A regional health authority is replacing the traction tables in its physiotherapy clinics and buys by public tender.
We need a spinal traction therapy table: a couch that stretches the lumbar spine or the neck with a measured pull, and adds massage, vibration and heat.

1. Volume: 200 tables a year.
2. Patients weigh up to 150 kg. They sit down on the table, then lie back. The lying surface is at least 1,750 by 540 mm and at most 650 mm above the floor.
3. Lumbar pull: up to 800 N, over at least 100 mm of stretch.
4. Neck pull: up to 200 N, from a point whose height can be changed by at least 120 mm. No fault may raise it above 300 N.
5. Both pulls are measured, and stay within 10% of the set value.
6. Operator and patient each have a stop. Either stop, or a power cut, must take the pull off spine and neck.
7. Massage works on both sides of the spine over at least 550 mm, with up to 500 N. Heat under the back is limited to 45 °C.
8. Harnesses fit hips of 1,300 mm and chests of 1,400 mm. A leg rest carries 250 N and adjusts over at least 100 mm.
9. A handhold takes an outward pull of 250 N without tipping the empty table. The controls take a push of 150 N.
10. In use, the table fits a bay of 2.6 by 1.0 m. It weighs at most 150 kg.
11. Supply is 230 V, 50 Hz, at most 350 W, through a lead with an IEC C13 connector. Rooms are dry (IP20). Surfaces are wiped with disinfectant daily. IEC 60601-1 applies.
12. Clinic technicians must reach fuses and drives without lifting off the top.
13. The maker is a medical-furniture firm with metalworking, machining, joinery, upholstery and assembly shops. Its suppliers cover castings, forgings, plastics, rubber, springs, textiles, finishing and electronics.

The designer's answer:

**What the loads ask**

1. I size the lumbar drive for 900 N, which leaves 100 N above the set pull. Two straps share it, 450 N each. The neck cord is sized for 240 N. About half of the patient, 750 N, lies on the part of the top under the pelvis.

**Pulling the spine and not the mattress**

2. The top is split, and the 777 mm section under the pelvis slides. The alternative is a winch that drags the pelvis over a fixed pad. At a friction of 0.4 that loses 750 × 0.4 = 300 N, more than a third of the pull, and the loss changes with each patient.

3. The section's two steel channels run on four 32 mm track rollers, 400 mm apart lengthwise. The rollers sit inside the channels, so the section can't lift off. Four padded screws guide it sideways and take up welding errors. The channels are of 3 mm S700MC. Someone who sits down on the section's side edge, above one roller, bends the flange there. The edge lies outside the rollers, so this one takes 1,500 × 525 / 447 = 1,760 N. Over an assumed 40 mm of flange that is 1,760 × 10.5 / 60 = 308 MPa. Mild steel yields at 235, S700MC at 700. Mild steel of 5 mm would also hold, but it makes the channels 4 mm higher, and the section clears the cabinet's end by only 2 mm.

4. The stroke is 150 mm, but traction starts 30 mm out. The split is then 36 mm wide and has room for a finger. A sheet below the opening covers the drive. Outside the frame's rails, the tops of the side panels close it.

**A pull that lets go**

5. The lumbar drive is a worm motor, an electromagnetic clutch and a 16x5 ball screw. The screw needs 900 × 0.005 / (2π × 0.9) = 0.8 N m. The motor gives 0.19 × 20 × 0.55 = 2.1 N m, so its current is limited. At 150 rpm the section moves at 12.5 mm/s. The clutch slips at 1 N m, which is 2π × 1 × 0.9 / 0.005 = 1,130 N, whatever the controller does. The winch's clutch would pass about 4,500 N here.

6. The worm and the motor's own friction hold the pull. Without current the clutch opens, and the belts turn the screw back. A single-start Tr16x4 screw loses here: its lead slope, 4 / (π × 14) = 0.09, is below the usual friction of 0.1 to 0.15, so the patient would stay stretched after a stop.

7. A 2 kN load cell and a rubber spring lie on the screw's axis, between nut and section. Two 6201 bearings take the thrust. The clutch's air gap is only 0.15 mm, and the thrust closes it. With two gussets at the bracket's bearing leg alone, I estimate 0.14 mm at 1,130 N. So a plate also joins the free ends of both legs, and they give way together. What remains is the bow of the bearing leg between its bend and the plate. As a plain strip, without gussets and housing, that is 1,130 × 36² × 35² / (3 × 210,000 × 729 × 71) = 0.055 mm.

**A neck pull with a mechanical ceiling**

8. Hanging weights would need 20 kg at the head end and would not let go in a power cut. I use a worm motor, a larger clutch of the same type and a 30 mm drum with 3 mm cord. The clutch slips at 4 N m. On the cord's 16.5 mm radius that is 242 N, whatever the controller does.

9. The cord turns upward round a pulley on a load pin, and runs inside a 30 mm square stainless mast. The mast has four heights at 47 mm pitch. With a level pull its stress at the socket is 240 × 450 / 1,548 = 70 MPa.

**Rollers under a load-bearing cloth**

10. A fixed bed of rollers would need the whole length filled and could not be set for one place. One carriage with six 100 mm rollers travels 610 mm instead. The middle pair stands outside the end pairs, so three axles fit at 60 mm pitch.

11. Two springs of 12.5 N/mm each carry the rollers. They are preloaded by 9 mm and give 15 mm more, which makes 225 to 600 N. The springs' 600 N includes the weight of cradle and rollers, so with the lift beam the 750 N actuator needs about 610 N.

12. The travel screw is a two-start Tr16x8. It gives 2π × 1.48 × 0.52 / 0.008 = 600 N and 30 mm/s.

13. Lowered, the rollers stand 27.5 mm under a cloth sling that carries the back across the slot. Raised, they lift it by 22.5 mm. An eccentric weight under the sprung cradle shakes them with 0.096 × 0.006 × 314² = 57 N at 50 Hz. Once the back presses the cradle off its upper stop, the springs keep most of the vertical shake from the frame.

**Frame, cabinet and surfaces**

14. The frame is welded mainly from 40 mm square S235 tube. Walls are 1.5 mm where load allows, to hold the mass. With the whole patient on one deck rail, the stress is 1,500 × 633 / 4 / 2,858 = 83 MPa.

15. The side panels and rim trays are vacuum-formed ABS, 3 mm thick with 3° of draft. This suits 200 a year, since each needs only a one-sided tool. Pads are plywood, 20 mm foam and 1 mm leather.

16. Where a strap turns over the hollow rim, a steel plate inside takes the load.

**Power and wiring**

17. Both stops lie in series with the coils of two relays, which feed every motor, clutch and heater. Carriage wires run in an energy chain. The mains lead runs alone along the front base rail.

**Making**

- Tube, angle and bar: sawn and drilled, welded in jigs, tapped after welding, coated.
- Brackets, plates and the section's channels: laser-cut, and bent where needed.
- Bearing housings, wheels and pulleys: turned, with the bearing seat and the flange face, tread or groove cut in one chucking.
- Roller tyres: rubber vulcanised on aluminium hubs.
- Console case: injection-moulded, with drafted screw bosses.
- Boards: routed. Covers: stretched by hand. Harnesses: cut and sewn.
- Bought: motors, clutches, screws, actuator, bearings, load sensors, 24 V supply, touch panel, stops and buckles.

**Assembly and service**

1. Weld and coat the frame, sliding section and carriage.
2. Fit buffers, switches, winch and lumbar drive; set the clutch gaps.
3. Build the carriage on the bench, set it on its tracks and fit the travel drive.
4. Fit the guard under the opening, then run the section onto its rollers and join it to the rubber spring.
5. Fit electrics and wiring; run every axis with a test inlet, console and patient switch while the frame is open.
6. Bolt down the top from below, then fit the panels and the feet.
7. Mount rail, console and mast; thread the cord; calibrate both pulls.

Two rear hatches open on the board with its fuses, the screws and the winch. The mains fuses are in the inlet.

**Check against the brief**

The model doesn't yet include three changes required below: a leg rest worked out for 1,500 N, covers that stand disinfectant, and a control that limits the power.

- Volume: metalwork, joinery and vacuum forming suit 200 a year. For the console's injection moulds this isn't shown. The moulds and forming tools are not costed, and must be before release.
- Lying surface: met; 1,962 by 603 mm, 582 mm high.
- 150 kg patient: met when lying; 83 MPa in a deck rail that yields at 235. Sitting down on the sliding section's side edge above one roller gives 308 MPa in a flange that yields at 700. Not shown at the outer corner with the section run out: there the roller takes 1,500 × 726 / 400 × 525 / 447 = 3,200 N, and the flange 560 MPa before the channel's own bending. Both together must be worked out with the safety factors of IEC 60601-1; if they are too high, the channels must be thicker and the top higher.
- Lumbar pull: met; 800 N over about 115 mm, up to the end switch and less 3 mm that the rubber spring gives.
- Neck pull: met for 200 N and 141 mm of height. The 300 N ceiling is to be tested: each clutch must slip below 300 × 0.0165 = 4.95 N m, against 4 N m rated.
- Lumbar ceiling: to be tested. The load cell and current limit act first; behind them the clutch must slip at about 1 N m, or 1,130 N.
- 10% accuracy: to be tested. Roller friction lies between load cell and patient.
- Release: to be tested. At 1,130 N I estimate that the bracket closes 0.06 of the lumbar clutch's 0.15 mm gap.
- Massage: travel met, about 606 mm between the end switches. The springs leave about 550 N after the cradle's weight; how much of it reaches the back through the sling is to be tested.
- Heat: the foils are rated 45 °C; surface temperature to be tested.
- Harnesses: met; about 1,470 and 1,570 mm.
- Leg rest: met; 120 mm. With 250 N above one runner its ties reach 96 MPa, and its post 250 × 210 / 416 = 126 MPa at a hole. Missed when someone sits on it, as someone will: 150 kg would bend them. Before release the whole leg rest, down to the plate and screws under its board, must be worked out anew for 1,500 N, at some cost in mass.
- Tipping: met; 131 × 9.81 × 0.23 / 0.865 = 342 N.
- Handhold strength: to be tested. The plain tube sees 109 MPa, but at the upper bolt the weld round the spacer must replace the drilled-out wall.
- Controls: the post sees 52 MPa; the plastic case is to be tested.
- Bay: met; about 2,360 by 890 mm with the section out.
- Mass: met by estimate. The budget was 115 kg; the pieces add up to about 131 kg.
- Power: missed with everything at its limit. With the vibrator at its rated 30 W I estimate 304 W at 24 V, or 338 W from the mains at 90% efficiency, which leaves only 12 W. At its 2 A fuse it takes 48 W, and the mains give 358 W. The controller must keep roller lift and travel from running together; the input is then to be tested. The inlet takes a C13 connector.
- IP20 and IEC 60601-1: to be tested.
- Disinfectant: missed; wiped daily, leather dries out and cracks. Covers and mats must be of coated upholstery fabric. That and the ABS are to be tested with the clinics' disinfectant.
- Service access: met. The motors and the carriage are reached by taking down the front panel, which is located by three pegs and held by three screws.

design.py (build123d, millimetres) builds the pieces and their assembly, and ends with product, the parts list, where each made piece names the folder of its shop programs. Its other words: bodies: what moves as one, the first standing still; joins: how the copies of a body hold; joints: a tree, each at 0 in the pose drawn; after: joints that move first; holds_by: the pair that keeps a setting, or hand, or load; stops: copies that meet at the end of a range; couples: gears, screws, belts and cables; springs: their two ends; cables: drawn only; order: each copy with the way it comes from, and how far; show: about six seconds of the product at work; comes_out: pulls right out; in_place: wound, tied or threaded where it sits; carries: the load of its use; yearly: how many are made in a year; spec: the ratings, loads, sizes and flows of such a product; drives: what moves each axis; tools: tool points with their payload; unit: two parts of one bought reducer or screw. Part 1 of 5:

FILE: design.py
"""Spinal traction table: a sliding lumbar section, travelling massage rollers, a neck winch and a vibrator."""

import math
from collections import namedtuple
from functools import cache, reduce

from build123d import *


# X runs from the console end to the mast end, Z is up, and the origin is on the floor under the middle of the top.
PX, NX, PY, NY, PZ, NZ = (1, 0, 0), (-1, 0, 0), (0, 1, 0), (0, -1, 0), (0, 0, 1), (0, 0, -1)
SIDES = (-1, 1)
ON_BASE = (Align.CENTER, Align.CENTER, Align.MIN)
CLEAR = {3: 3.4, 4: 4.5, 5: 5.5, 6: 6.6, 8: 9}  # clearance holes
PITCH = {3: 0.5, 4: 0.7, 5: 0.8, 6: 1, 8: 1.25, 10: 1.5, 12: 1.75}
PILOT, SHEET_CLEAR, VENT = 3.8, 5.5, 4  # holes for 4.8 tapping screws, and vents of welded tubes
PEG_D, PEG_L, PEG_HOLE = 5, 12, 6.5  # pegs that hold the side panels' upper edges
CORD_HOLE, GROMMET_HOLE, GLAND_HOLE, STOOL_PILOT = 12, 10, 12.3, 3.4

# A bent strip: where its underside starts (x, z, heading), its straights and (angle, inner radius) bends, thickness and width.
Fold = namedtuple("Fold", "start path t width")


def l_fold(base, height, t, width):
    """An angle whose outer corner is the origin."""
    return Fold((0, height, -90), [height - 2 * t, (90, t), base - 2 * t], t, width)


def u_fold(span, height, t, width):
    """A trough that stands on the origin."""
    return Fold((-span / 2, height, -90), [height - 2 * t, (90, t), span - 4 * t, (90, t), height - 2 * t], t, width)


def outside(belt, before, after):
    """The webbing on the outside of a belt that starts level and upside down; it runs on past the belt's ends."""
    (x, z, heading), (first, *steps, last) = belt.start, belt.path
    return Fold((x + before, z + WEB_T, heading), [first + before, *[(s[0], s[1] + belt.t) if isinstance(s, tuple) else s for s in steps], last + after], WEB_T, WEB_W)


def doubled(web, tail, r=3):
    """The same webbing, longer by a tail that is laid back on top of its start."""
    x, z, _ = web.start
    return Fold((x - tail, z + 2 * r, 0), [tail, (-180, r), *web.path], web.t, web.width)


# ---- Axes
LUMBAR_STROKE, TRAVEL_STROKE, LIFT_STROKE, CRADLE_GIVE = 150, 610, 50, 15
NECK_STROKE = 400  # the cord pulls over 150, and the rest is for hooking up
INDEX_PITCH = 47
MAST_DOWN = 3 * INDEX_PITCH  # four heights; at the highest, 101 of the mast stays in its socket
STOOL_UP, STOOL_PITCH = 120, 20  # seven heights from 275 to 395; at the highest, 95 of the post stays in its column

# ---- Top
TOP_L, TOP_W, RIM_Z, RIM_H = 2000, 640, 505, 65
SPLIT_X, SPLIT_GAP = -220, 6
SHORT_L, LONG_L = TOP_L / 2 + SPLIT_X - SPLIT_GAP / 2, TOP_L / 2 - SPLIT_X - SPLIT_GAP / 2
SKIN, DRAFT = 3, 3
RIM_R, RIM_EDGE, RIM_W, RIM_RUN_OUT = 30, 6, 17, 50
TRAY_FLOOR = 44
PAD_Z = RIM_Z + TRAY_FLOOR
BOARD_T, FOAM_T, COVER_T, MAT_T = 9, 20, 1, 3
PAD_W, PAD_R, PAD_EDGE, PAD_INSET = 603, 14, 7, 19
PAD_TOP = PAD_Z + BOARD_T + FOAM_T + COVER_T
MAT_W, MAT_R = 380, 6
MAT_TOP = PAD_TOP + MAT_T
SLOT_L, SLOT_W, SLOT_R, SLOT_X = 856, 196, 20, 275  # roller slot
DECK_T, DECK_L, DECK_W, DECK_R = 12, 1190, 540, 15
PAD_BOLT_Y, SHORT_BOLTS_X, LONG_BOLTS_X, T_NUT_D = 188, (-800, -420), (-100, 400, 860), 7.5
WEAR_L, WEAR_T = 944, 0.5
WEAR_R = PAD_EDGE - COVER_T - WEAR_T
WEAR_LEG = PAD_TOP - PAD_Z - PAD_EDGE
WEAR_FOLD = Fold((COVER_T + WEAR_T - PAD_W / 2, 0, 90), [WEAR_LEG, (-90, WEAR_R), PAD_W - 2 * PAD_EDGE, (-90, WEAR_R), WEAR_LEG], WEAR_T, WEAR_L)
HEATER_L, HEATER_W, HEATER_X, HEATER_Y = 600, 80, 380, 150
EYE_Y, EYE_Z, EYE_HOLE, EYE_BOSS_D, EYE_BOSS_HOLE = 120, 520, 20, 16, 16.25
SUPPORT_W, SUPPORT_FOOT, SUPPORT_TOP = 80, 28, RIM_Z + RIM_H - SKIN - 1  # steel inside the rim, where a strap turns over it

# ---- Cabinet
BODY_X, BODY_Y, SKIRT_Z = 933, 280, 49
BAND_X, BAND_Y, BAND_TOP, BAND_END_Z, BAND_LOW_Z, BAND_FLAT_X = 985, 312, 503, 420, 247, 205
TOE_Y, TOE_Z, TOE_KNEE_Z, TOE_TOP, TOE_X = 315, 33, 70, 115, (806, 835, 939)
SEAM_Y, PANEL_R, PANEL_EDGE, TOE_EDGE = 256, 18, 10, 12  # the end walls are separate panels
END_BEND = 10
END_FOLD = Fold((0, SKIRT_Z, 90), [BAND_END_Z - SKIRT_Z - END_BEND, (-90, END_BEND), BAND_X - BODY_X - 2 * END_BEND - SKIN, (90, END_BEND),
                                   BAND_TOP - BAND_END_Z - END_BEND - SKIN], SKIN, 2 * SEAM_Y - 1)
END_SCREWS_Z = (170, 370)
INLET_Y, INLET_Z, INLET_W, INLET_H, INLET_PITCH = 120, 230, 28, 48, 40  # IEC 60320 C14 inlet module
HATCH_X, HATCH_Z, HATCH_L, HATCH_H, HATCH_R, HATCH_EDGE = 620, 215, 320, 110, 20, 6  # two service openings in the rear panel
HATCH_COVER, HATCH_SCREWS, HATCH_GAP = (376, 140, 2), (356, 80), 1.4
LINER_T, LINER_RIM = 2, 8  # foam, squeezed by 30% between hatch and panel
CONSOLE_GLAND, PATIENT_GLAND = (-170, 385), (400, 180)
BOSS_HOLE = 22  # rail and clamp bear on steel, and pass the panels freely

# ---- Frame
TUBE, TUBE_WALL, LIGHT_WALL, RAIL_Y = 40, 2, 1.5, 230
CROSS_L = 2 * RAIL_Y - TUBE
BASE_Z, BASE_TOP, FRAME_TOP = 110, 130, 494
UPPER_Z, DECK_Z = FRAME_TOP - TUBE / 2, FRAME_TOP + TUBE / 2
LEG_X = BODY_X - SKIN - TUBE / 2
PORTAL_X, MID_X, POST_X, WINCH_X, OUT_STOP_X, BEARER_X = -300, 277, 790, 680, -650, -190
SLIDE_RAIL_X, DECK_RAIL_X = (-LEG_X + TUBE / 2, -150), (BEARER_X - TUBE / 2, 937)
TRACK_Z, TRACK_Y, TRACK_W, TRACK_H, TRACK_T = 306, 155, 25, 40, 4
TRACK_L = POST_X - PORTAL_X + TUBE
ARM, ARM_WALL, ARM_L = 50, 3, 378
ARM_X, ARM_Z = POST_X - TUBE / 2, BASE_TOP + ARM / 2
FOOT_X, FOOT_D, FOOT_BOSS_D, FOOT_BOSS_L = 885, 80, 25, 30
BOSS_D, BOSS_TAP, BOSS_CORE = 20, 25, 30
SHORT_BOSS_L, LONG_BOSS_L, EYE_BOSS_L = 56, BAND_Y - SKIN - RAIL_Y - TUBE / 2, 96
LUG, LUG_T, LUG_L = 40, 5, 60  # the lugs hold the pads down, and prop the deck beside the roller slot
PLATE_T, HEAVY_T = 5, 8
LOW_BRACKETS_X, HIGH_BRACKETS_X = (-740, 0, 740), (-850, 60, 850)
LOW_FOLD, HIGH_FOLD = l_fold(BODY_Y - SKIN - RAIL_Y + 15, 60, 2, 60), l_fold(BAND_Y - SKIN - RAIL_Y + 15, 40, 2, 60)
GUARD_X, GUARD_L, GUARD_W, GUARD_PITCH, GUARD_T, SHEET_T = -296, 168, 508, 128, 1.5, 1
FLOOR_T, FLOOR_GAP, FLOOR_SCREWS_X, AIR_SLOT, AIR_SLOTS = 2, 1, (-830, -370, 370, 830), (6, 160), 16
TROUGH_Y, TROUGH_FOLD = 105, u_fold(130, 14, SHEET_T, WINCH_X - PORTAL_X + TUBE)
CHAIN_X, CHAIN_Y, CHAIN_H, CHAIN_R, CHAIN_END, CHAIN_PITCH = 315, 100, 15, 55, (30, 26), 18  # energy chain for the carriage's lead
CHAIN_Z = BASE_TOP + SHEET_T + CHAIN_H / 2

# ---- Wheels and sliding section
WHEEL_D, WHEEL_W, WHEEL_GAP, WHEEL_BORE, WHEEL_PLAY = 33.5, 18.5, 3, 18, 0.8
WHEEL_CHAMFER = 3.5  # clears the R4 root of the track's angle
SPACER_D, SPACER_L, WHEEL_HOLE = 14, 4, 8.2
SMALL_BEARING, BEARING = (10, 15.1, 26, 8), (12, 18.4, 32, 10)  # 6000 and 6201: bore, inner ring, outside, width
HUB_PRESS, WHEEL_PRESS = 0.02, 0.1  # on the diameter; the track's upright keeps each wheel on its bearing
CHANNEL_H, CHANNEL_W, CHANNEL_T = 40, 20, 3
SLIDE_Z, CHANNEL_X = PAD_Z - SKIN - CHANNEL_H / 2, (-DECK_RAIL_X[1], -228)
FOLLOWER_D, FOLLOWER_W, FOLLOWER_COLLAR, FOLLOWER_STUD, FOLLOWER_STUD_L, FOLLOWER_THREAD_L = 32, 14, 0.6, 12, 25, 13  # track roller KR 32
FOLLOWER_GAP, WASHER_T = 3.5, 2.5  # the gap to the channel's web clears its R3 corners
SLIDE_WHEELS_X, SLIDE_WHEEL_Z = (-805, -405), SLIDE_Z + CHANNEL_H / 2 - CHANNEL_T - FOLLOWER_D / 2
WHEEL_PLATE_Y = CROSS_L / 2 + CHANNEL_T + FOLLOWER_GAP + FOLLOWER_W + FOLLOWER_COLLAR + WASHER_T
WHEEL_PLATE_W, WHEEL_PLATE_H, WHEEL_PLATE_END = 68, 48, 20
SIDE_SCREW_AT, SIDE_SCREW_L, SIDE_PLAY = 32, 40, 0.3  # four screws guide the section sideways, and take up the weldments' errors
APRON_X, APRON_GAP, APRON_R = -830, 1, 2  # closed, the apron ends short of the wheel plates; run out, it still ends inside the cabinet

# ---- Drives
DRIVE_SPAN, DRIVE_H, DRIVE_W, DRIVE_AXIS, DRIVE_HOLE, DRIVE_SQUARE = 90, 76, 70, 41, 26, 38
DRIVE_FOLD = u_fold(DRIVE_SPAN, DRIVE_H, PLATE_T, DRIVE_W)
GUSSET_L, GUSSET_H, GUSSET_TIP, GUSSET_RELIEF = 36, 62, 5, 6  # the clutch slides in past the gusset's toe
DRIVE_TIE_W = 60  # clears the steady plate beside it
HOUSING_D, HOUSING_FLANGE, HOUSING_BODY, HOUSING_LIP = 66, 8, 42, 3
JOURNAL_L, LOCK_L, DRIVE_END_D, DRIVE_END_L, DRIVE_FLAT, DRIVE_FLAT_L = 2 * BEARING[3], 17, 10, 27, 4, 16
GEARBOX, GEARBOX_L, MOTOR_D, MOTOR_L, MOTOR_OFFSET, MOTOR_SHAFT = 64, 44, 58, 135, 28, 34
COUPLING_D, COUPLING_L, COUPLING_AT, COUPLING_PITCH = 25, 34, 5, 23  # the shafts' ends stand 12 apart, for the spider
CLUTCH_D, ARMATURE_L, ARMATURE_T, ROTOR_T, ROTOR_HUB, CLUTCH_GAP, FIELD_TAP = 64, 26, 5, 17, (19, 30), 0.5, 8
SMALL_CLUTCH_D, FIELD_FLANGE = 48, 6.5  # the lumbar clutch; a flange on its field takes the motor's screws
FIELD_BACK = DRIVE_SPAN / 2 - PLATE_T - COUPLING_AT
SCREW_D, NUT_D, NUT_L, NUT_FLANGE_D, NUT_FLANGE_T, NUT_PCD, NUT_HOLE = 16, 28, 44, 48, 12, 38, 6  # 16 screws, and flange nuts with six holes
LUMBAR_LEAD, TRAVEL_LEAD = 5, 8
LUMBAR_Z, LUMBAR_THREAD = FRAME_TOP - TUBE - DRIVE_AXIS, 207
TRAVEL_Y, TRAVEL_Z = 70, TRACK_Z + DRIVE_AXIS
TRAVEL_THREAD = POST_X - DRIVE_SPAN / 2 - JOURNAL_L - PORTAL_X + PLATE_T / 2 - 1
TORQUE_ARM_X, TORQUE_ARM_W, TORQUE_ARM_UP, TORQUE_ARM_DOWN, TORQUE_ARM_FOOT = -419, 184, 30, 60, 50
TORQUE_ROD_DOWN, TORQUE_ROD_D, TORQUE_ROD_L = 44, 10, 283
PUSH_D, PUSH_WALL, PUSH_L, PUSH_CAP_L = 25, 2, 154, 12
CELL_L, CELL_H, CELL_W, RUBBER_D, RUBBER_L = 64, 51, 13, 40, 30
CELL_X = TORQUE_ARM_X - PLATE_T - PUSH_L - PUSH_CAP_L
HANGER_X, HANGER_T, HANGER_W, HANGER_Z = CELL_X - CELL_L - RUBBER_L, HEAVY_T, 100, (353, 540)
BUFFER_D, BUFFER_L, STOP_SIDE_Y = 20, 15, 77  # the lumbar buffers stand in pairs, so that they don't bend the screw
SWITCH_Z, SWITCH_OUT, SWITCH_L = 21, 9, 45  # a switch's face stays behind its buffer when that is squeezed
STOP_FOLD = l_fold(110, 55, PLATE_T, 50)

# ---- Carriage, lift and rollers
CARRIAGE_X = -35
PAN_T, PAN_TOP, PAN_H, PAN_X = 4, 379, 103, (-165, 115)
PAN_Y = TRACK_Y - TRACK_T - WHEEL_PLAY - WHEEL_W - WHEEL_GAP
PAN_FOLD = Fold((PAN_T - PAN_Y, -PAN_H, 90), [PAN_H - 3 * PAN_T, (-90, 2 * PAN_T), 2 * PAN_Y - 6 * PAN_T, (-90, 2 * PAN_T), PAN_H - 3 * PAN_T], PAN_T, PAN_X[1] - PAN_X[0])
BULKHEAD_H, BULKHEAD_INSET, NUT_FLOAT = 60, 5, 1.5  # the nut finds its place on the screw before it is tightened
PAN_WHEELS = [(-135, TRACK_Z + TRACK_T + WHEEL_D / 2), (85, TRACK_Z + TRACK_T + WHEEL_D / 2), (-25, TRACK_Z - SMALL_BEARING[2] / 2 - WHEEL_PLAY)]  # the last, a bare bearing, holds it down
GUIDE_X, GUIDE_D, GUIDE_L, GUIDE_NECK_D, GUIDE_THREAD_L, TOMMY_D = 85, 16, 155, 11.97, 18, 5
SPIGOT_D, SPIGOT_L = 12, 10  # the rod's neck enters the cradle, and keeps bending off the thread
RELIEF_D, RELIEF_L = 7.7, 3
LINEAR_D, LINEAR_L, LINEAR_FLANGE_D, LINEAR_FLANGE_T, LINEAR_PCD = 28, 70, 48, 6, 38  # LMF16LUU
ACTUATOR_D, ACTUATOR_L, ACTUATOR_FLANGE, ACTUATOR_SQUARE, ACTUATOR_NOSE, ACTUATOR_ROD = 40, 185, 54, 40, 24, 18
BEAM_L, BEAM_W, BEAM_H, BEAM_Z = 200, 30, 20, 400
SEAT_D, SEAT_T, SEAT_BODY, SEAT_BORE = 26, 3, 16, 12.2
SPRING_D, SPRING_WIRE, SPRING_COILS, SPRING_FREE, SPRING_FITTED = 24, 3, 7, 66, 57
CRADLE_W, CRADLE_H = 25, 35
CRADLE_Z = BEAM_Z + BEAM_H + SEAT_T + SPRING_FITTED
AXLE_UP, AXLE_X, AXLE_D = 20, 60, 11.98
AXLE_Z = CRADLE_Z + AXLE_UP
ROLLER_D, ROLLER_W, ROLLER_EDGE, HUB_D, HUB_BORE, INNER_Y, OUTER_Y = 100, 35, 12, 54, 26, 32.5, 70
CLIP_GROOVE, CLIP_D, CLIP_T, AXLE_END = 9, 18.5, 1.1, 3.5  # DIN 6799
VIBRATOR_Y, VIBRATOR_DOWN, VIBRATOR_PITCH, VIBRATOR_FEET, VIBRATOR_TAP = -45, 57, 25, (22, 42), 13
VIBRATOR_D, VIBRATOR_L, VIBRATOR_BOSS, VIBRATOR_SHAFT = 42, 66, 13, 6
VIBRATOR_FOLD = l_fold(54, VIBRATOR_DOWN + 17, PLATE_T, CRADLE_W - 1)
WEIGHT_D, WEIGHT_L, WEIGHT_OFFSET, WEIGHT_GAP = 36, 12, 6, 6
LEAD_HOLE, JUNCTION_X, JUNCTION_Z, JUNCTION_SIZE, JUNCTION_PITCH = (-140, 100), -70, 355, (50, 26, 24), 36
CHAIN_ARM_X, CHAIN_ARM_FOLD = 40, l_fold(42, 60, 3, CHAIN_END[0])

# ---- Mast and neck cord
MAST, MAST_WALL, MAST_X, MAST_TOP = 30, 1.5, 1122, 975
MAST_ARM_Z, MAST_ARM_L, SEAT_X = 243, 210, LEG_X + TUBE / 2 + HEAVY_T
FLANGE_W, FLANGE_H, FLANGE_BOLTS, FLANGE_HOLE, ARM_SEAT_DOWN = 140, 80, (104, 50), 40, 32
SOCKET_Z = MAST_ARM_Z + ARM / 2
MAST_Z = SOCKET_Z + MAST_DOWN
MAST_L = MAST_TOP - MAST_Z
ROD_D, ROD_HOLE, ROD_L, TOP_ROD_Z, LOW_ROD_Z, INDEX_HOLES = 10, 10.1, 420, 960, 755, 8
PULLEY_X, PULLEY_D, PULLEY_ROOT, PULLEY_W, PULLEY_BORE, CORD_D = MAST_X - 6, 36, 28, 10, 18, 3
PULLEY_BEARING, PULLEY_SPACER_D, PULLEY_PLAY = (10, 13.8, 22, 6), 13, 0.4  # 6900
PULLEY_R = (PULLEY_ROOT + CORD_D) / 2
PIN_LEAD_X = PULLEY_X - 70
KEEPER_AT, FLAG_T = 15.5, 3  # one bolt, in line with the cord's load, clocks the load pin and keeps the cord in its groove
MAST_SLOT_W, MAST_SLOT_L = 11, 40
SOCKET, SOCKET_L = 35, 242
MAST_KNOB_Z = LOW_ROD_Z - (INDEX_HOLES - 1) * INDEX_PITCH + (ROD_HOLE - 8) / 2  # the mast hangs on the index knob's stud by one of its holes
SLIDE_PLAY = 0.5  # a side, of mast and stool post
KNOB_BOSS_D, KNOB_BOSS_L, KNOB_D, KNOB_STEM, LONG_STEM, INDEX_STEM = 16, 12, 32, 20, 35, 50
DRUM_D, DRUM_W, DRUM_FLANGE_D, DRUM_FLANGE_T, DRUM_COLLAR = 30, 32, 50, 3, 7
WINCH_Y, WINCH_Z = -(DRIVE_SPAN / 2 + JOURNAL_L + DRUM_COLLAR + DRUM_FLANGE_T + DRUM_W / 2), BASE_TOP + TUBE + DRIVE_AXIS
DRUM_GUARD_GAP, DRUM_GUARD_FOLD = 1, l_fold(26, WINCH_Z - BASE_TOP + 10, 2, DRUM_W + 10)  # a slack turn can't pass between guard and flange
SPREADER_Z, SPREADER_W, SPREADER_DROP, SPREADER_T, HALTER_PITCH = 515, 244, 24, 3, 220
HALTER_STRAP, HALTER_DEEP, HALTER_R, HALTER_T, CHIN_W, NAPE_W, CHIN_CUP = 40, 210, 100, 5, 64, 70, (70, 18)
EYELET_D, EYELET_BORE, EYELET_RIM, EYELET_T, EYELET_GRIP = 13, 12, 22, 0.8, 0.5
HOOK_D, HOOK_COLLAR, HOOK_OUT, HOOK_TIP, HOOK_THREAD_L = 5, 2, 21, 8, 11

# ---- Rail, post and console
PIPE_D, PIPE_WALL, PIPE_Y, CRUSH_D = 25, 2.5, 358, 14
HANDRAIL_Z, HANDRAIL_KNEE, HANDRAIL_SLOPE, HANDRAIL_R, HANDRAIL_BOLTS_Z = 315, 663, 20, 50, (340, 470)
SLEEVE_D, SLEEVE_RIB_D, SLEEVE_DOWN, SLEEVE_UP, SLEEVE_RIBS = 30, 35, 55, 68, 12
CLAMP_D, CLAMP_H, CLAMP_Z, CLAMP_BOLTS_Z, CLAMP_KNOB_Z = 40, 62, 435, (448, 482), 480
COLLAR_D, COLLAR_H = 40, 16  # DIN 705; it keeps the console's height while the post swivels
CLAMP_PLATE_Z, STRAP_GAP_Y, STRAP_GAP_W, STRAP_GAP_Z = 400, 320, 24, 452  # a hanging strap slides through the gap
CLAMP_X = -(LEG_X + TUBE / 2 + SHORT_BOSS_L + HEAVY_T)
CONSOLE_X, POST_TOP, POST_L, POST_HOLE_Z = CLAMP_X - CLAMP_D / 2, 773, 505, CONSOLE_GLAND[1]
POST_GAP = 26  # a finger's room between the sliding rim and the post's collar
POST_Y = TOP_W / 2 + POST_GAP + COLLAR_D / 2
CONSOLE_L, CONSOLE_W, CONSOLE_R, LID_H, PAN_DEEP, CONSOLE_WALL = 180, 236, 20, 22, 20, 3
CONSOLE_TURN, CONSOLE_TILT, CONSOLE_SHIFT, CONSOLE_DRAFT, LID_EDGE, BASE_EDGE = -8, 11, -24, 1.5, 9, 14
SCREEN_L, SCREEN_W, SCREEN_T, SCREEN_LEDGE, SCREEN_DEEP = 140, 195, 2, 9, 26
CONSOLE_BOSSES, CONSOLE_BOSS_D, WELL_D, WELL_BORE = (146, 204), 7, 11.5, 7.5
NECK_D, NECK_L, NECK_TOP, NECK_KNOB = 42, 22, 14, 11
NECK_BORE, NECK_PITCH, NECK_TAP, NECK_PLATE = 14, 28, 8.5, (90, 200, 3)
STOP_BOX, STOP_Y, STOP_PITCH, STOP_LEAD = (44, 70, 44), 78, 30, 8  # emergency stop under the console's far end, 765 above the floor

# ---- Stool, cushion and harnesses
STOOL_X, STOOL_Y, RUNNER, RUNNER_L, RUNNER_Y = 776, -10, 20, 294, 210
COLUMN, COLUMN_H, TIE_H, STOOL_POST, STOOL_POST_L, STOOL_KNOB_Z, STOOL_HOLE = 25, 216, 15, 20, 215, 752, 10.5
COLUMN_Z = PAD_TOP + RUNNER - TIE_H
STOOL_PLATE_Z = COLUMN_Z + COLUMN_H
STOOL_PLATE, STOOL_SCREWS, STOOL_BOARD_T = (120, 200, 3), (90, 170), 15
PILLOW_L, PILLOW_W, PILLOW_R, PILLOW_H, PILLOW_ROUND = 270, 510, 30, 40, 48
CUSHION_X, CUSHION_Y, CUSHION_D, CUSHION_H, CUSHION_EDGE = 450, -15, 236, 70, 12
WEB_T, WEB_W, BELT_T = 2, 40, 5
PELVIC_AT, PELVIC_TURN, PELVIC_WEB_Y = (-750, -285), 72, 80
PELVIC_FOLD = Fold((45, 2 * (12 + BELT_T), 180), [45, (180, 12), 500, (65, 40), 55], BELT_T, 155)
CHEST_AT, CHEST_WEB_Y, CHEST_STRAP_Y = (150, -300), 36, 158
CHEST_STRAP_X, ANCHOR_W, CHEST_HOOK_Z = 65, 50, 340
CHEST_STRAP_FOLD = Fold((0, 0, 0), [928, (-90, 10), 355], WEB_T, ANCHOR_W)  # 1300 long: hooked on, it lets the chest belt come right up to the pelvic belt
CHEST_FOLD = Fold((90, 2 * (14 + BELT_T), 180), [90, (180, 14), 470, (180, 20), 170], BELT_T, 185)
BUCKLE_L, BUCKLE_H = 60, 11
PELVIC_REACH, PELVIC_TAIL, CHEST_REACH, CHEST_TAIL = 420, 290, 370, 285  # the pelvic belt closes round 1470, the chest belt round 1570
HOOK_GRIP, HOOK_CHEEK = 14, 1
PELVIC_WEB_FOLD, CHEST_WEB_FOLD = doubled(outside(PELVIC_FOLD, PELVIC_REACH, 0), PELVIC_TAIL), outside(CHEST_FOLD, CHEST_REACH, CHEST_TAIL)
END_STRAP_FOLD, END_STRAP_SLANT = Fold((0, 0, 0), [190, (-10, 50), 43, (10, 50), 81, (-90, 10), 280], WEB_T, ANCHOR_W), 0.29
SIDE_STRAP_FOLD, SIDE_STRAP_SLANT = Fold((0, 0, 0), [251, (-90, 10), 112], WEB_T, 56), -0.55
TAIL_FOLD = Fold((0, 0, 0), [130, (70, 16), 25, (-140, 20), 25, (70, 16), 180], WEB_T, WEB_W)
LOOP_FOLD = Fold((0, 0, 0), [95, (80, 12), 25, (-160, 18), 25, (80, 12), 10], WEB_T, WEB_W)

# ---- Electrics
SHELF_X, SHELF_PITCH, SHELF_FOLD = -600, 260, u_fold(320, 15, SHEET_T, 2 * RAIL_Y + TUBE)
SUPPLY_Y, SUPPLY_SIZE, SUPPLY_PITCH = -105, (215, 115, 30), (150, 50)
PCB_Y, PCB_L, PCB_W, PCB_T, PCB_R, PCB_HOLE, STANDOFF_D, STANDOFF_L = 105, 220, 130, 1.6, 3, 3.2, 4.2, 8
PCB_HOLES = [(x, y) for x in (-104, -35, 35, 104) for y in (-59, 59)] + [(-104, 0), (104, 0)]
PCB_Z, PLUG_PEG_D, PLUG_PEG = BASE_TOP + STANDOFF_L, 1.8, (-97.3, 56.6)  # the peg of the supply's socket
SOCKETS = {"supply": (-92, 51), "lumbar": (-62, 51), "travel": (-17, 51), "winch": (12, 51), "carriage": (53, 51), "heater 1": (86, 51), "heater 2": (96, 27),
           "console": (-78, -53), "cell": (-53, -53), "lumbar ends": (-16, -53), "travel ends": (12, -53), "pin": (69, -53), "patient": (88, -53)}


# ======== Sketches and features


def holes(d, depth, along, *spots):
    """Holes that start at the spots and go along a direction."""
    with Locations(*[Plane(spot, z_dir=along).location for spot in spots]):
        Cylinder(d / 2, depth, align=ON_BASE, mode=Mode.SUBTRACT)


def rounds(d, length, along, *spots):
    """Round bosses that start at the spots and go along a direction."""
    with Locations(*[Plane(spot, z_dir=along).location for spot in spots]):
        Cylinder(d / 2, length, align=ON_BASE)


def grid(dx, dy):
    return [(i * dx / 2, j * dy / 2) for i in SIDES for j in SIDES]


def box_section(plane, w, h, wall):
    with BuildSketch(plane) as s:
        RectangleRounded(w, h, 2 * wall)
        RectangleRounded(w - 2 * wall, h - 2 * wall, wall, mode=Mode.SUBTRACT)
    return s.sketch


def ring_section(plane, d, bore):
    with BuildSketch(plane) as s:
        Circle(d / 2)
        if bore:
            Circle(bore / 2, mode=Mode.SUBTRACT)
    return s.sketch


def angle_section(plane, w, h, wall):
    with BuildSketch(plane) as s:
        Polygon((0, 0), (w, 0), (w, wall), (wall, wall), (wall, h), (0, h), align=None)
    return s.sketch


def half_section(*points):
    """The section of a turned piece, from (radius, height) corners."""
    with BuildSketch(Plane.XZ) as s:
        with BuildLine():
            Polyline(*points, close=True)
        make_face()
    return s.sketch


def slab(x0, x1, width, r, z=0):
    with BuildSketch(Plane.XY.offset(z)) as s:
        with Locations(((x0 + x1) / 2, 0)):
            RectangleRounded(x1 - x0, width, r)
    return s.sketch


def advance(station, step, t, share=1.0):
    """Where a strip's underside is, and its heading, after a share of one straight or bend."""
    x, z, heading = station
    a = math.radians(heading)
    if not isinstance(step, tuple):
        return x + share * step * math.cos(a), z + share * step * math.sin(a), heading
    angle, r = step
    r, b = r + t if angle > 0 else -r, a + math.radians(angle * share)
    return x + r * (math.sin(b) - math.sin(a)), z - r * (math.cos(b) - math.cos(a)), heading + angle * share


def lifted(station, t):
    x, z, heading = station
    return x - t * math.sin(math.radians(heading)), z + t * math.cos(math.radians(heading))


def k_factor(r, t):
    return 0.38 if r <= t else 0.43 if r <= 3 * t else 0.5


def developed(step, t):
    """The flat length of one straight or bend."""
    return math.radians(abs(step[0])) * (step[1] + k_factor(step[1], t) * t) if isinstance(step, tuple) else step


def fold_section(fold):
    with BuildSketch(Plane.XZ) as s:
        with BuildLine():
            here = fold.start
            Line(lifted(here, 0), lifted(here, fold.t))
            for step in fold.path:
                middle, there = advance(here, step, fold.t, 0.5), advance(here, step, fold.t)
                for t in (0, fold.t):
                    if isinstance(step, tuple):
                        ThreePointArc(lifted(here, t), lifted(middle, t), lifted(there, t))
                    else:
                        Line(lifted(here, t), lifted(there, t))
                here = there
            Line(lifted(here, 0), lifted(here, fold.t))
        make_face()
    return s.sketch


def strip(fold):
    with BuildPart() as p:
        extrude(fold_section(fold), fold.width / 2, both=True)
    return p.part


def slanted_strip(fold, slant):
    """Webbing that crosses its folds at a slant, and so moves aside as it runs on."""
    with BuildPart() as p:
        here, run = fold.start, 0
        for step in fold.path:
            sections = []
            for share in (0, 0.25, 0.5, 0.75, 1) if isinstance(step, tuple) else (0, 1):
                there = advance(here, step, fold.t, share)
                x, z = lifted(there, fold.t / 2)
                ahead = (math.cos(math.radians(there[2])), 0, math.sin(math.radians(there[2])))
                with BuildSketch(Plane((x, slant * (run + share * developed(step, fold.t)), z), x_dir=PY, z_dir=ahead)) as s:
                    Rectangle(fold.width, fold.t)
                sections.append(s.sketch)
            loft(sections)
            here, run = there, run + developed(step, fold.t)
    return p.part


# ======== Cabinet

SLOPE = math.tan(math.radians(DRAFT))


def wall_in(inset, sink):
    """How far a drafted wall lies inside its outline, for a face `inset` under the skin, `sink` below the trim line."""
    return inset / math.cos(math.radians(DRAFT)) - sink * SLOPE


def drafted(corners, r, height, inset, sink):
    with BuildSketch(Plane.XY.offset(-sink)) as s:
        Polygon(*corners, align=None)
        if inset or sink:
            offset(amount=-wall_in(inset, sink), kind=Kind.INTERSECTION)
        if r:
            fillet(s.vertices(), r - wall_in(inset, sink))
    with BuildPart() as p:
        extrude(s.sketch, height - inset + sink, dir=PZ, taper=DRAFT)
    return p.part


def mound(corners, height, inset, sink):
    with BuildPart() as p:
        add(drafted(corners, PANEL_R, height, inset, sink))
        fillet(p.faces().sort_by(Axis.Z)[-1].edges(), PANEL_EDGE - inset)
    return p.part


def toe(inset, sink):
    """The bulge over a foot: a sloping top and a rounded nose."""
    inner, heel, outer = TOE_X
    top, height = TOE_TOP + 2 * TOE_EDGE, TOE_Y - SEAM_Y
    with BuildPart() as p:
        add(drafted([(inner, top), (inner, SKIRT_Z + 5), (heel, TOE_Z), (outer, TOE_Z), (outer, top)], 0, height, inset, sink))
        split(bisect_by=Plane((0, TOE_KNEE_Z, height), z_dir=(0, TOE_Y - BODY_Y, TOE_TOP - TOE_KNEE_Z)).offset(-inset), keep=Keep.BOTTOM)
        fillet(p.edges().filter_by(lambda e: e.center().Z > 0.1 - sink), TOE_EDGE - inset)
    return p.part


def side_form(inset=0, sink=0):
    """A side of the cabinet as a solid: X along it, Y up, Z outward from the seam."""
    hidden_top = BAND_TOP - 25
    with BuildPart() as p:
        add(mound([(-BODY_X, SKIRT_Z), (BODY_X, SKIRT_Z), (BODY_X, hidden_top), (-BODY_X, hidden_top)], BODY_Y - SEAM_Y, inset, sink))
        add(mound([(-BAND_FLAT_X, BAND_LOW_Z), (BAND_FLAT_X, BAND_LOW_Z), (BAND_X, BAND_END_Z), (BAND_X, BAND_TOP), (-BAND_X, BAND_TOP), (-BAND_X, BAND_END_Z)],
                  BAND_Y - SEAM_Y, inset, sink))
        bulge = toe(inset, sink)
        add(bulge)
        mirror(bulge, about=Plane.YZ)
    return p.part


@cache
def make_front_panel():
    with BuildPart() as p:
        add(side_form())
        add(side_form(SKIN, 5), mode=Mode.SUBTRACT)
    return p.part


def rear_form(inset=0, sink=0):
    """The side with two wells, whose floors are trimmed off."""
    face, grow = BODY_Y - SEAM_Y, wall_in(inset, 0)
    with BuildPart() as p:
        add(side_form(inset, sink))
        with BuildSketch(Plane.XY.offset(face + 1)):
            with Locations(*[(s * HATCH_X, HATCH_Z) for s in SIDES]):
                RectangleRounded(HATCH_L + 2 * grow, HATCH_H + 2 * grow, HATCH_R + grow)
        extrude(amount=-face - sink - 2, taper=DRAFT, mode=Mode.SUBTRACT)
        wall = p.faces().filter_by(Plane.XY).filter_by(lambda f: abs(f.center().Z - face + inset) < 0.01).sort_by(SortBy.AREA)[-1]
        fillet([edge for wire in wall.inner_wires() for edge in wire.edges()], HATCH_EDGE - inset)
    return p.part


def make_rear_panel():
    with BuildPart() as p:
        add(rear_form())
        add(rear_form(SKIN, 5), mode=Mode.SUBTRACT)
        holes(BOSS_HOLE, 2 * SKIN, NZ, *[(-x, z, BAND_Y - SEAM_Y) for x in (PORTAL_X, MID_X) for z in HANDRAIL_BOLTS_Z])  # for the rail
        holes(GLAND_HOLE, SKIN, NZ, (-PATIENT_GLAND[0], PATIENT_GLAND[1], BODY_Y - SEAM_Y))
        holes(CLEAR[4], SKIN, NZ, *[(s * HATCH_X + x, HATCH_Z + y, BODY_Y - SEAM_Y) for s in SIDES for x, y in grid(*HATCH_SCREWS)])
    return p.part


@cache
def make_hatch():
    """One opens on the board, its fuse and the lumbar screw, the other on the winch and the travel screw."""
    length, width, t = HATCH_COVER
    with BuildPart() as p:
        extrude(slab(-length / 2, length / 2, width, HATCH_R), t)
        holes(CLEAR[4], t, PZ, *grid(*HATCH_SCREWS))
    return p.part


@cache
def make_hatch_liner():
    """Takes up the waves of the formed wall, and keeps the hatch from rattling."""
    length, width, _ = HATCH_COVER
    with BuildPart() as p:
        with BuildSketch():
            RectangleRounded(length, width, HATCH_R)
            RectangleRounded(HATCH_L + 2 * LINER_RIM, HATCH_H + 2 * LINER_RIM, HATCH_R + LINER_RIM, mode=Mode.SUBTRACT)
        extrude(amount=LINER_T)
        holes(CLEAR[4], LINER_T, PZ, *grid(*HATCH_SCREWS))
    return p.part


def end_wall():
    with BuildPart() as p:
        add(strip(END_FOLD))
        holes(SHEET_CLEAR, SKIN, NX, *[(0, s * RAIL_Y, z) for s in SIDES for z in END_SCREWS_Z])
    return p.part


def make_foot_panel():
    with BuildPart() as p:
        add(end_wall())
        with BuildSketch(Plane.YZ):
            with Locations((0, ARM_Z)):
                RectangleRounded(ARM + 4, ARM + 4, 6)
        extrude(amount=-SKIN, mode=Mode.SUBTRACT)
        holes(GLAND_HOLE, SKIN, NX, (0, -CONSOLE_GLAND[0], CONSOLE_GLAND[1]))
        holes(BOSS_HOLE, SKIN, NX, *[(BAND_X - BODY_X, RAIL_Y, z) for z in CLAMP_BOLTS_Z])
    return p.part


def make_head_panel():
    with BuildPart() as p:
        add(end_wall())
        with BuildSketch(Plane.YZ):
            with Locations((INLET_Y, INLET_Z)):
                RectangleRounded(INLET_W + 0.6, INLET_H + 0.6, 2)
            with Locations((0, MAST_ARM_Z - ARM_SEAT_DOWN / 2)):
                RectangleRounded(FLANGE_W + 3, FLANGE_H + ARM_SEAT_DOWN + 3, 6)
        extrude(amount=-SKIN, mode=Mode.SUBTRACT)
        holes(CLEAR[3], SKIN, NX, *[(0, INLET_Y + s * INLET_PITCH / 2, INLET_Z) for s in SIDES])
    return p.part


def panel_bracket(fold, panel_y, hole):
    with BuildPart() as p:
        add(strip(fold))
        holes(hole, fold.t, PZ, (panel_y - SKIN - RAIL_Y, 0, 0))
    return p.part


@cache
def make_low_bracket():
    return panel_bracket(LOW_FOLD, BODY_Y, SHEET_CLEAR)


@cache
def make_high_bracket():
    return panel_bracket(HIGH_FOLD, BAND_Y, PEG_D)


def make_floor_panel():
    """It closes the cabinet from below, with air slots under the electrics."""
    length, width = 2 * (BODY_X - SKIN - FLOOR_GAP), 2 * (SEAM_Y - FLOOR_GAP)
    with BuildPart() as p:
        with BuildSketch():
            RectangleRounded(length, width, 5)
            with Locations(*[(x, s * (BODY_Y - SKIN)) for x in LOW_BRACKETS_X for s in SIDES]):
                RectangleRounded(LOW_FOLD.width + 4, 2 * (LOW_FOLD.path[2] + 3 * LOW_FOLD.t), 3, mode=Mode.SUBTRACT)
            with Locations((SHELF_X, 0)):
                with GridLocations(3 * AIR_SLOT[0], 1, AIR_SLOTS, 1):
                    SlotOverall(AIR_SLOT[1], AIR_SLOT[0], rotation=90, mode=Mode.SUBTRACT)
        extrude(amount=FLOOR_T)
        holes(FOOT_BOSS_D + 8, FLOOR_T, PZ, *grid(2 * FOOT_X, 2 * RAIL_Y))
        holes(SHEET_CLEAR, FLOOR_T, PZ, *[(x, s * RAIL_Y) for x in FLOOR_SCREWS_X for s in SIDES])
    return p.part


# ======== Rim trays and pads: each has its origin at the split, and X toward its own end of the table

SLOT_AT = SLOT_X - SPLIT_X - SPLIT_GAP / 2
SHORT_BOLTS = [(SPLIT_X - SPLIT_GAP / 2 - x, s * PAD_BOLT_Y) for x in SHORT_BOLTS_X for s in SIDES]
LONG_BOLTS = [(x - SPLIT_X - SPLIT_GAP / 2, s * PAD_BOLT_Y) for x in LONG_BOLTS_X for s in SIDES]


def tray_form(length, slotted, inset=0, sink=0):
    """A tray as a solid, before its end at the split is trimmed off."""
    grow = wall_in(inset, -inset) if inset else 0
    floor = TRAY_FLOOR - inset
    with BuildPart() as p:
        add(drafted([(-RIM_RUN_OUT, -TOP_W / 2), (length, -TOP_W / 2), (length, TOP_W / 2), (-RIM_RUN_OUT, TOP_W / 2)], RIM_R, RIM_H, inset, sink))
        edge = RIM_W - wall_in(inset, inset)
        extrude(slab(edge - RIM_RUN_OUT, length - edge, TOP_W - 2 * edge, RIM_R - edge, floor), RIM_H, taper=-DRAFT, mode=Mode.SUBTRACT)
        fillet(p.faces().sort_by(Axis.Z)[-1].edges(), RIM_EDGE - inset)
        if slotted:
            well = slab(SLOT_AT - SLOT_L / 2 - grow, SLOT_AT + SLOT_L / 2 + grow, SLOT_W + 2 * grow, SLOT_R + grow, TRAY_FLOOR + 1)
            extrude(well, -TRAY_FLOOR - sink - 2, taper=DRAFT, mode=Mode.SUBTRACT)
            deck = p.faces().filter_by(Plane.XY).filter_by(lambda f: abs(f.center().Z - floor) < 0.01)[0]
            fillet(deck.inner_wires()[0].edges(), RIM_EDGE - inset)
    return p.part


def tray(length, slotted, bolts):
    with BuildPart() as p:
        add(tray_form(length, slotted))
        add(tray_form(length, slotted, SKIN, 5), mode=Mode.SUBTRACT)
        split(bisect_by=Plane.YZ, keep=Keep.TOP)
        holes(CLEAR[8], SKIN, NZ, *[(x, y, TRAY_FLOOR) for x, y in bolts])
        holes(EYE_HOLE, 3 * SKIN, NX, *[(length, s * EYE_Y, EYE_Z - RIM_Z) for s in SIDES])
    return p.part


def make_short_tray():
    return tray(SHORT_L, False, SHORT_BOLTS)


def make_long_tray():
    return tray(LONG_L, True, LONG_BOLTS)


def pad_outline(length, inset=COVER_T, z=0):
    return slab(inset, length - PAD_INSET - inset, PAD_W - 2 * inset, PAD_R - inset, z)


def slot_outline(grow):
    return slab(SLOT_AT - SLOT_L / 2 - grow, SLOT_AT + SLOT_L / 2 + grow, SLOT_W + 2 * grow, SLOT_R + grow)


def make_short_board():
    with BuildPart() as p:
        extrude(pad_outline(SHORT_L), BOARD_T)
        holes(T_NUT_D, BOARD_T, PZ, *SHORT_BOLTS)
    return p.part


def make_long_board():
    with BuildPart() as p:
        extrude(slab(COVER_T, LONG_L - PAD_INSET - COVER_T, PAD_W - 2 * (COVER_T + WEAR_T), PAD_R - COVER_T), BOARD_T)
        extrude(slot_outline(9), BOARD_T, mode=Mode.SUBTRACT)
        holes(T_NUT_D, BOARD_T, PZ, *LONG_BOLTS)
    return p.part


def make_deck():
    with BuildPart() as p:
        extrude(slab(2, DECK_L + 2, DECK_W, DECK_R), DECK_T)
        extrude(slot_outline(7), DECK_T, mode=Mode.SUBTRACT)
        holes(T_NUT_D, DECK_T, PZ, *LONG_BOLTS)
    return p.part


def make_short_foam():
    with BuildPart() as p:
        extrude(pad_outline(SHORT_L), FOAM_T)
    return p.part


def make_long_foam():
    with BuildPart() as p:
        extrude(pad_outline(LONG_L), FOAM_T)
        extrude(slot_outline(1), FOAM_T, mode=Mode.SUBTRACT)
    return p.part


def pad_form(length, inset=0, sink=0):
    with BuildPart() as p:
        extrude(pad_outline(length, inset, -sink), PAD_TOP - PAD_Z - inset + sink)
        fillet(p.faces().sort_by(Axis.Z)[-1].edges(), PAD_EDGE - inset)
    return p.part


def pad_cover(length):
    with BuildPart() as p:
        add(pad_form(length))
        add(pad_form(length, COVER_T, 1), mode=Mode.SUBTRACT)
    return p.part


def make_short_cover():
    return pad_cover(SHORT_L)


def make_long_cover():
    return pad_cover(LONG_L)


def make_short_mat():
    with BuildPart() as p:
        extrude(slab(1, SHORT_L - PAD_INSET, MAT_W, MAT_R), MAT_T)
    return p.part


def make_long_mat():
    with BuildPart() as p:
        extrude(slab(1, LONG_L - PAD_INSET / 2, MAT_W, MAT_R), MAT_T)
    return p.part


def make_wear_sheet():
    """A sling of coated high-tenacity cloth, 60 N/mm, that carries the back across the roller slot.

    Its edges are glued to the board, turned under it, stapled, and clamped by the pad's bolts.
    """
    return strip(WEAR_FOLD)


# ======== Frame


@cache
def make_base_rail():
    with BuildPart() as p:
        extrude(box_section(Plane.YZ, TUBE, TUBE, LIGHT_WALL), LEG_X + TUBE / 2, both=True)
        holes(PILOT, LIGHT_WALL, NZ, *[(SHELF_X + s * SHELF_PITCH / 2, 0, TUBE / 2) for s in SIDES])
        holes(PILOT, LIGHT_WALL, PZ, *[(x, 0, -TUBE / 2) for x in LOW_BRACKETS_X + FLOOR_SCREWS_X])
    return p.part


def standing_tube(top, d, *heights):
    with BuildPart() as p:
        extrude(box_section(Plane.XY, TUBE, TUBE, TUBE_WALL), top - BASE_TOP)
        holes(d, TUBE_WALL, NX, *[(TUBE / 2, 0, z - BASE_TOP) for z in heights])
    return p.part


@cache
def make_leg():
    return standing_tube(FRAME_TOP, PILOT, *END_SCREWS_Z)


@cache
def make_upright():
    return standing_tube(FRAME_TOP - TUBE, VENT, END_SCREWS_Z[0])


@cache
def make_track_post():
    return standing_tube(TRACK_Z, VENT, END_SCREWS_Z[0])


@cache
def make_slide_rail():
    start, end = SLIDE_RAIL_X
    with BuildPart() as p:
        extrude(box_section(Plane.YZ, TUBE, TUBE, TUBE_WALL), end - start)
        holes(PILOT, TUBE_WALL, NZ, *[(GUARD_X + s * GUARD_PITCH / 2 - start, 0, TUBE / 2) for s in SIDES])
        holes(PEG_HOLE, TUBE_WALL, PZ, (HIGH_BRACKETS_X[0] - start, 0, -TUBE / 2))
    return p.part


@cache
def make_deck_rail():
    start, end = DECK_RAIL_X
    with BuildPart() as p:
        extrude(box_section(Plane.YZ, TUBE, TUBE, LIGHT_WALL), end - start)
        holes(PEG_HOLE, LIGHT_WALL, PZ, *[(x - start, 0, -TUBE / 2) for x in HIGH_BRACKETS_X[1:]])
    return p.part


def lying_tube(wall):
    with BuildPart() as p:
        extrude(box_section(Plane.XZ, TUBE, TUBE, wall), CROSS_L / 2, both=True)
        holes(VENT, wall, PZ, (0, CROSS_L / 2 - TUBE, -TUBE / 2))
    return p.part


@cache
def make_cross_tube():
    return lying_tube(LIGHT_WALL)


@cache
def make_end_tube():
    """The bosses of two belt eyes pass through both its walls."""
    with BuildPart() as p:
        add(lying_tube(TUBE_WALL))
        holes(EYE_BOSS_HOLE, TUBE, PX, *[(-TUBE / 2, s * EYE_Y, EYE_Z - DECK_Z) for s in SIDES])
    return p.part


@cache
def make_rim_support():
    """It stands inside the hollow rim, so that the strap bears on steel and not on the ABS alone."""
    top, foot = SUPPORT_TOP - EYE_Z, SUPPORT_FOOT / 2
    side = [(foot, -foot), (SUPPORT_W / 2, top - 10), (SUPPORT_W / 2, top)]
    with BuildPart() as p:
        with BuildSketch() as s:
            Polygon(*side, *[(-x, y) for x, y in reversed(side)], align=None)
            fillet(s.vertices(), 4)
        extrude(amount=PLATE_T)
        holes(EYE_BOSS_HOLE, PLATE_T, PZ, (0, 0))
    return p.part


@cache
def make_track():
    with BuildPart() as p:
        extrude(angle_section(Plane.YZ, TRACK_W, TRACK_H, TRACK_T), TRACK_L / 2, both=True)
    return p.part


def make_end_arm():
    with BuildPart() as p:
        extrude(box_section(Plane.YZ, ARM, ARM, TUBE_WALL), ARM_L)
    return p.part


def make_mast_arm():
    start = SEAT_X + HEAVY_T
    with BuildPart() as p:
        extrude(box_section(Plane.YZ, ARM, ARM, ARM_WALL), MAST_ARM_L)
        holes(ROD_HOLE, ARM, PY, (PULLEY_X - start, -ARM / 2, 0))
        holes(CLEAR[5], ARM, PY, (PULLEY_X + KEEPER_AT - start, -ARM / 2, -KEEPER_AT))
        holes(CORD_HOLE, ARM_WALL, NZ, (PULLEY_X + PULLEY_R - start, 0, ARM / 2))
        holes(GROMMET_HOLE, ARM_WALL, NY, (PIN_LEAD_X - start, ARM / 2, 0))
    return p.part


def make_winch_riser():
    with BuildPart() as p:
        extrude(box_section(Plane.XZ, TUBE, TUBE, TUBE_WALL), DRIVE_SPAN / 2, both=True)
    return p.part


@cache
def make_drum_guard():
    return strip(DRUM_GUARD_FOLD)


def boss(d, length, thread, tapped):
    """A round boss that is welded on at z = 0 and tapped from its free end."""
    with BuildPart() as p:
        extrude(ring_section(Plane.XY, d, round(thread - PITCH[thread], 1)), length)
        holes(thread, tapped, NZ, (0, 0, length))
    return p.part


@cache
def make_foot_boss():
    return boss(FOOT_BOSS_D, FOOT_BOSS_L, 12, FOOT_BOSS_L)


@cache
def make_short_boss():
    return boss(BOSS_D, SHORT_BOSS_L, 8, BOSS_TAP)


@cache
def make_long_boss():
    return boss(BOSS_D, LONG_BOSS_L, 8, BOSS_TAP)


@cache
def make_eye_boss():
    with BuildPart() as p:
        extrude(ring_section(Plane.XY, EYE_BOSS_D, 0), EYE_BOSS_L)
        holes(8, BOSS_TAP, NZ, (0, 0, EYE_BOSS_L))
        holes(6.8, BOSS_CORE, NZ, (0, 0, EYE_BOSS_L))
    return p.part


@cache
def make_knob_boss():
    return boss(KNOB_BOSS_D, KNOB_BOSS_L, 8, KNOB_BOSS_L)


@cache
def make_lug():
    with BuildPart() as p:
        extrude(angle_section(Plane.YZ, LUG, LUG, LUG_T), LUG_L / 2, both=True)
        holes(CLEAR[6], LUG_T, PZ, (0, CROSS_L / 2 - PAD_BOLT_Y, 0))
    return p.part


@cache
def make_wheel_plate():
    with BuildPart() as p:
        with BuildSketch() as s:
            with Locations((-WHEEL_PLATE_END, 0)):
                Rectangle(WHEEL_PLATE_W, WHEEL_PLATE_H, align=(Align.MIN, Align.MIN))
            fillet(s.vertices().group_by(Axis.Y)[-1], 12)
        extrude(amount=HEAVY_T)
        holes(FOLLOWER_STUD + 0.2, HEAVY_T, PZ, (0, SLIDE_WHEEL_Z - FRAME_TOP))
        holes(10, HEAVY_T, PZ, (SIDE_SCREW_AT, SLIDE_WHEEL_Z - FRAME_TOP))
    return p.part


def make_guard():
    with BuildPart() as p:
        extrude(slab(-GUARD_L / 2, GUARD_L / 2, GUARD_W, 5), GUARD_T)
        holes(SHEET_CLEAR, GUARD_T, PZ, *grid(GUARD_PITCH, 2 * RAIL_Y))
    return p.part


def make_trough():
    with BuildPart() as p:
        add(strip(TROUGH_FOLD))
        holes(CLEAR[3], SHEET_T, PZ, *[(CHAIN_Y - TROUGH_Y + s * CHAIN_PITCH / 2, (PORTAL_X + WINCH_X) / 2 - CHAIN_X) for s in SIDES])
    return p.part

def make_shelf():
    with BuildPart() as p:
        add(strip(SHELF_FOLD))
        holes(SHEET_CLEAR, SHEET_T, PZ, *grid(SHELF_PITCH, 2 * RAIL_Y))
        holes(CLEAR[4], SHEET_T, PZ, *[(x, y + SUPPLY_Y) for x, y in grid(*SUPPLY_PITCH)])
        holes(STANDOFF_D, SHEET_T, PZ, *[(x, y + PCB_Y) for x, y in PCB_HOLES])
    return p.part


def make_main_board():
    with BuildPart() as p:
        extrude(slab(-PCB_L / 2, PCB_L / 2, PCB_W, PCB_R), PCB_T)
        holes(PCB_HOLE, PCB_T, PZ, *PCB_HOLES)
        holes(PLUG_PEG_D, PCB_T, PZ, PLUG_PEG)
    return p.part


# ======== Sliding section and wheels


@cache
def make_channel():
    with BuildPart() as p:
        with BuildSketch():
            Rectangle(CHANNEL_H, CHANNEL_W, align=(Align.CENTER, Align.MIN))
            with Locations((0, CHANNEL_T)):
                Rectangle(CHANNEL_H - 2 * CHANNEL_T, CHANNEL_W, align=(Align.CENTER, Align.MIN), mode=Mode.SUBTRACT)
        extrude(amount=CHANNEL_X[1] - CHANNEL_X[0])
    return p.part


def make_apron():
    """It closes the underside of the section where that runs out over the cabinet's end, and leaves no edge to shear a finger."""
    inset = SKIN + APRON_GAP
    with BuildPart() as p:
        with BuildSketch() as s:
            with Locations((APRON_X, 0)):
                Rectangle(APRON_X + TOP_L / 2 - inset, TOP_W - 2 * inset, align=(Align.MAX, Align.CENTER))
            fillet(s.vertices().group_by(Axis.X)[0], RIM_R - inset)
            fillet(s.vertices().group_by(Axis.X)[-1], APRON_R)
        extrude(amount=SHEET_T)
    return p.part


def make_hanger():
    z0, z1 = HANGER_Z
    with BuildPart() as p:
        with BuildSketch() as s:
            with Locations((0, (z0 + z1) / 2 - LUMBAR_Z)):
                Rectangle(HANGER_W, z1 - z0)
            fillet(s.vertices().group_by(Axis.Y)[0], 35)
        extrude(amount=HANGER_T)
        holes(CLEAR[8], HANGER_T, PZ, (0, 0))
        holes(TORQUE_ROD_D + 0.2, HANGER_T, PZ, (0, -TORQUE_ROD_DOWN))
    return p.part


def make_torque_rod():
    with BuildPart() as p:
        extrude(ring_section(Plane.XY, TORQUE_ROD_D, 0), TORQUE_ROD_L)
    return p.part


@cache
def make_wheel():
    r, seat, deep = WHEEL_D / 2, (SMALL_BEARING[2] - WHEEL_PRESS) / 2, SPACER_L - WHEEL_GAP + SMALL_BEARING[3]
    with BuildPart() as p:
        revolve(half_section((seat + 0.5, 0), (r - 0.5, 0), (r, 0.5), (r, WHEEL_W - WHEEL_CHAMFER), (r - WHEEL_CHAMFER, WHEEL_W), (WHEEL_BORE / 2, WHEEL_W),
                             (WHEEL_BORE / 2, deep), (seat, deep), (seat, 0.5)))
    return p.part


@cache
def make_wheel_spacer():
    with BuildPart() as p:
        extrude(ring_section(Plane.XY, SPACER_D, SMALL_BEARING[0] + 0.2), SPACER_L)
    return p.part


# ======== Drives

NUT_HOLES = [(NUT_PCD / 2 * math.cos(math.radians(a)), NUT_PCD / 2 * math.sin(math.radians(a))) for a in range(0, 360, 60)]
DRIVE_HOLES = grid(DRIVE_SQUARE, DRIVE_SQUARE)


@cache
def make_drive_bracket():
    with BuildPart() as p:
        add(strip(DRIVE_FOLD))
        holes(DRIVE_HOLE, DRIVE_SPAN, PX, (-DRIVE_SPAN / 2, 0, DRIVE_AXIS))
        holes(5, PLATE_T, PX, *[(-DRIVE_SPAN / 2, y, DRIVE_AXIS + z) for y, z in DRIVE_HOLES])
        holes(CLEAR[5], PLATE_T, NX, *[(DRIVE_SPAN / 2, y, DRIVE_AXIS + z) for y, z in DRIVE_HOLES])
    return p.part
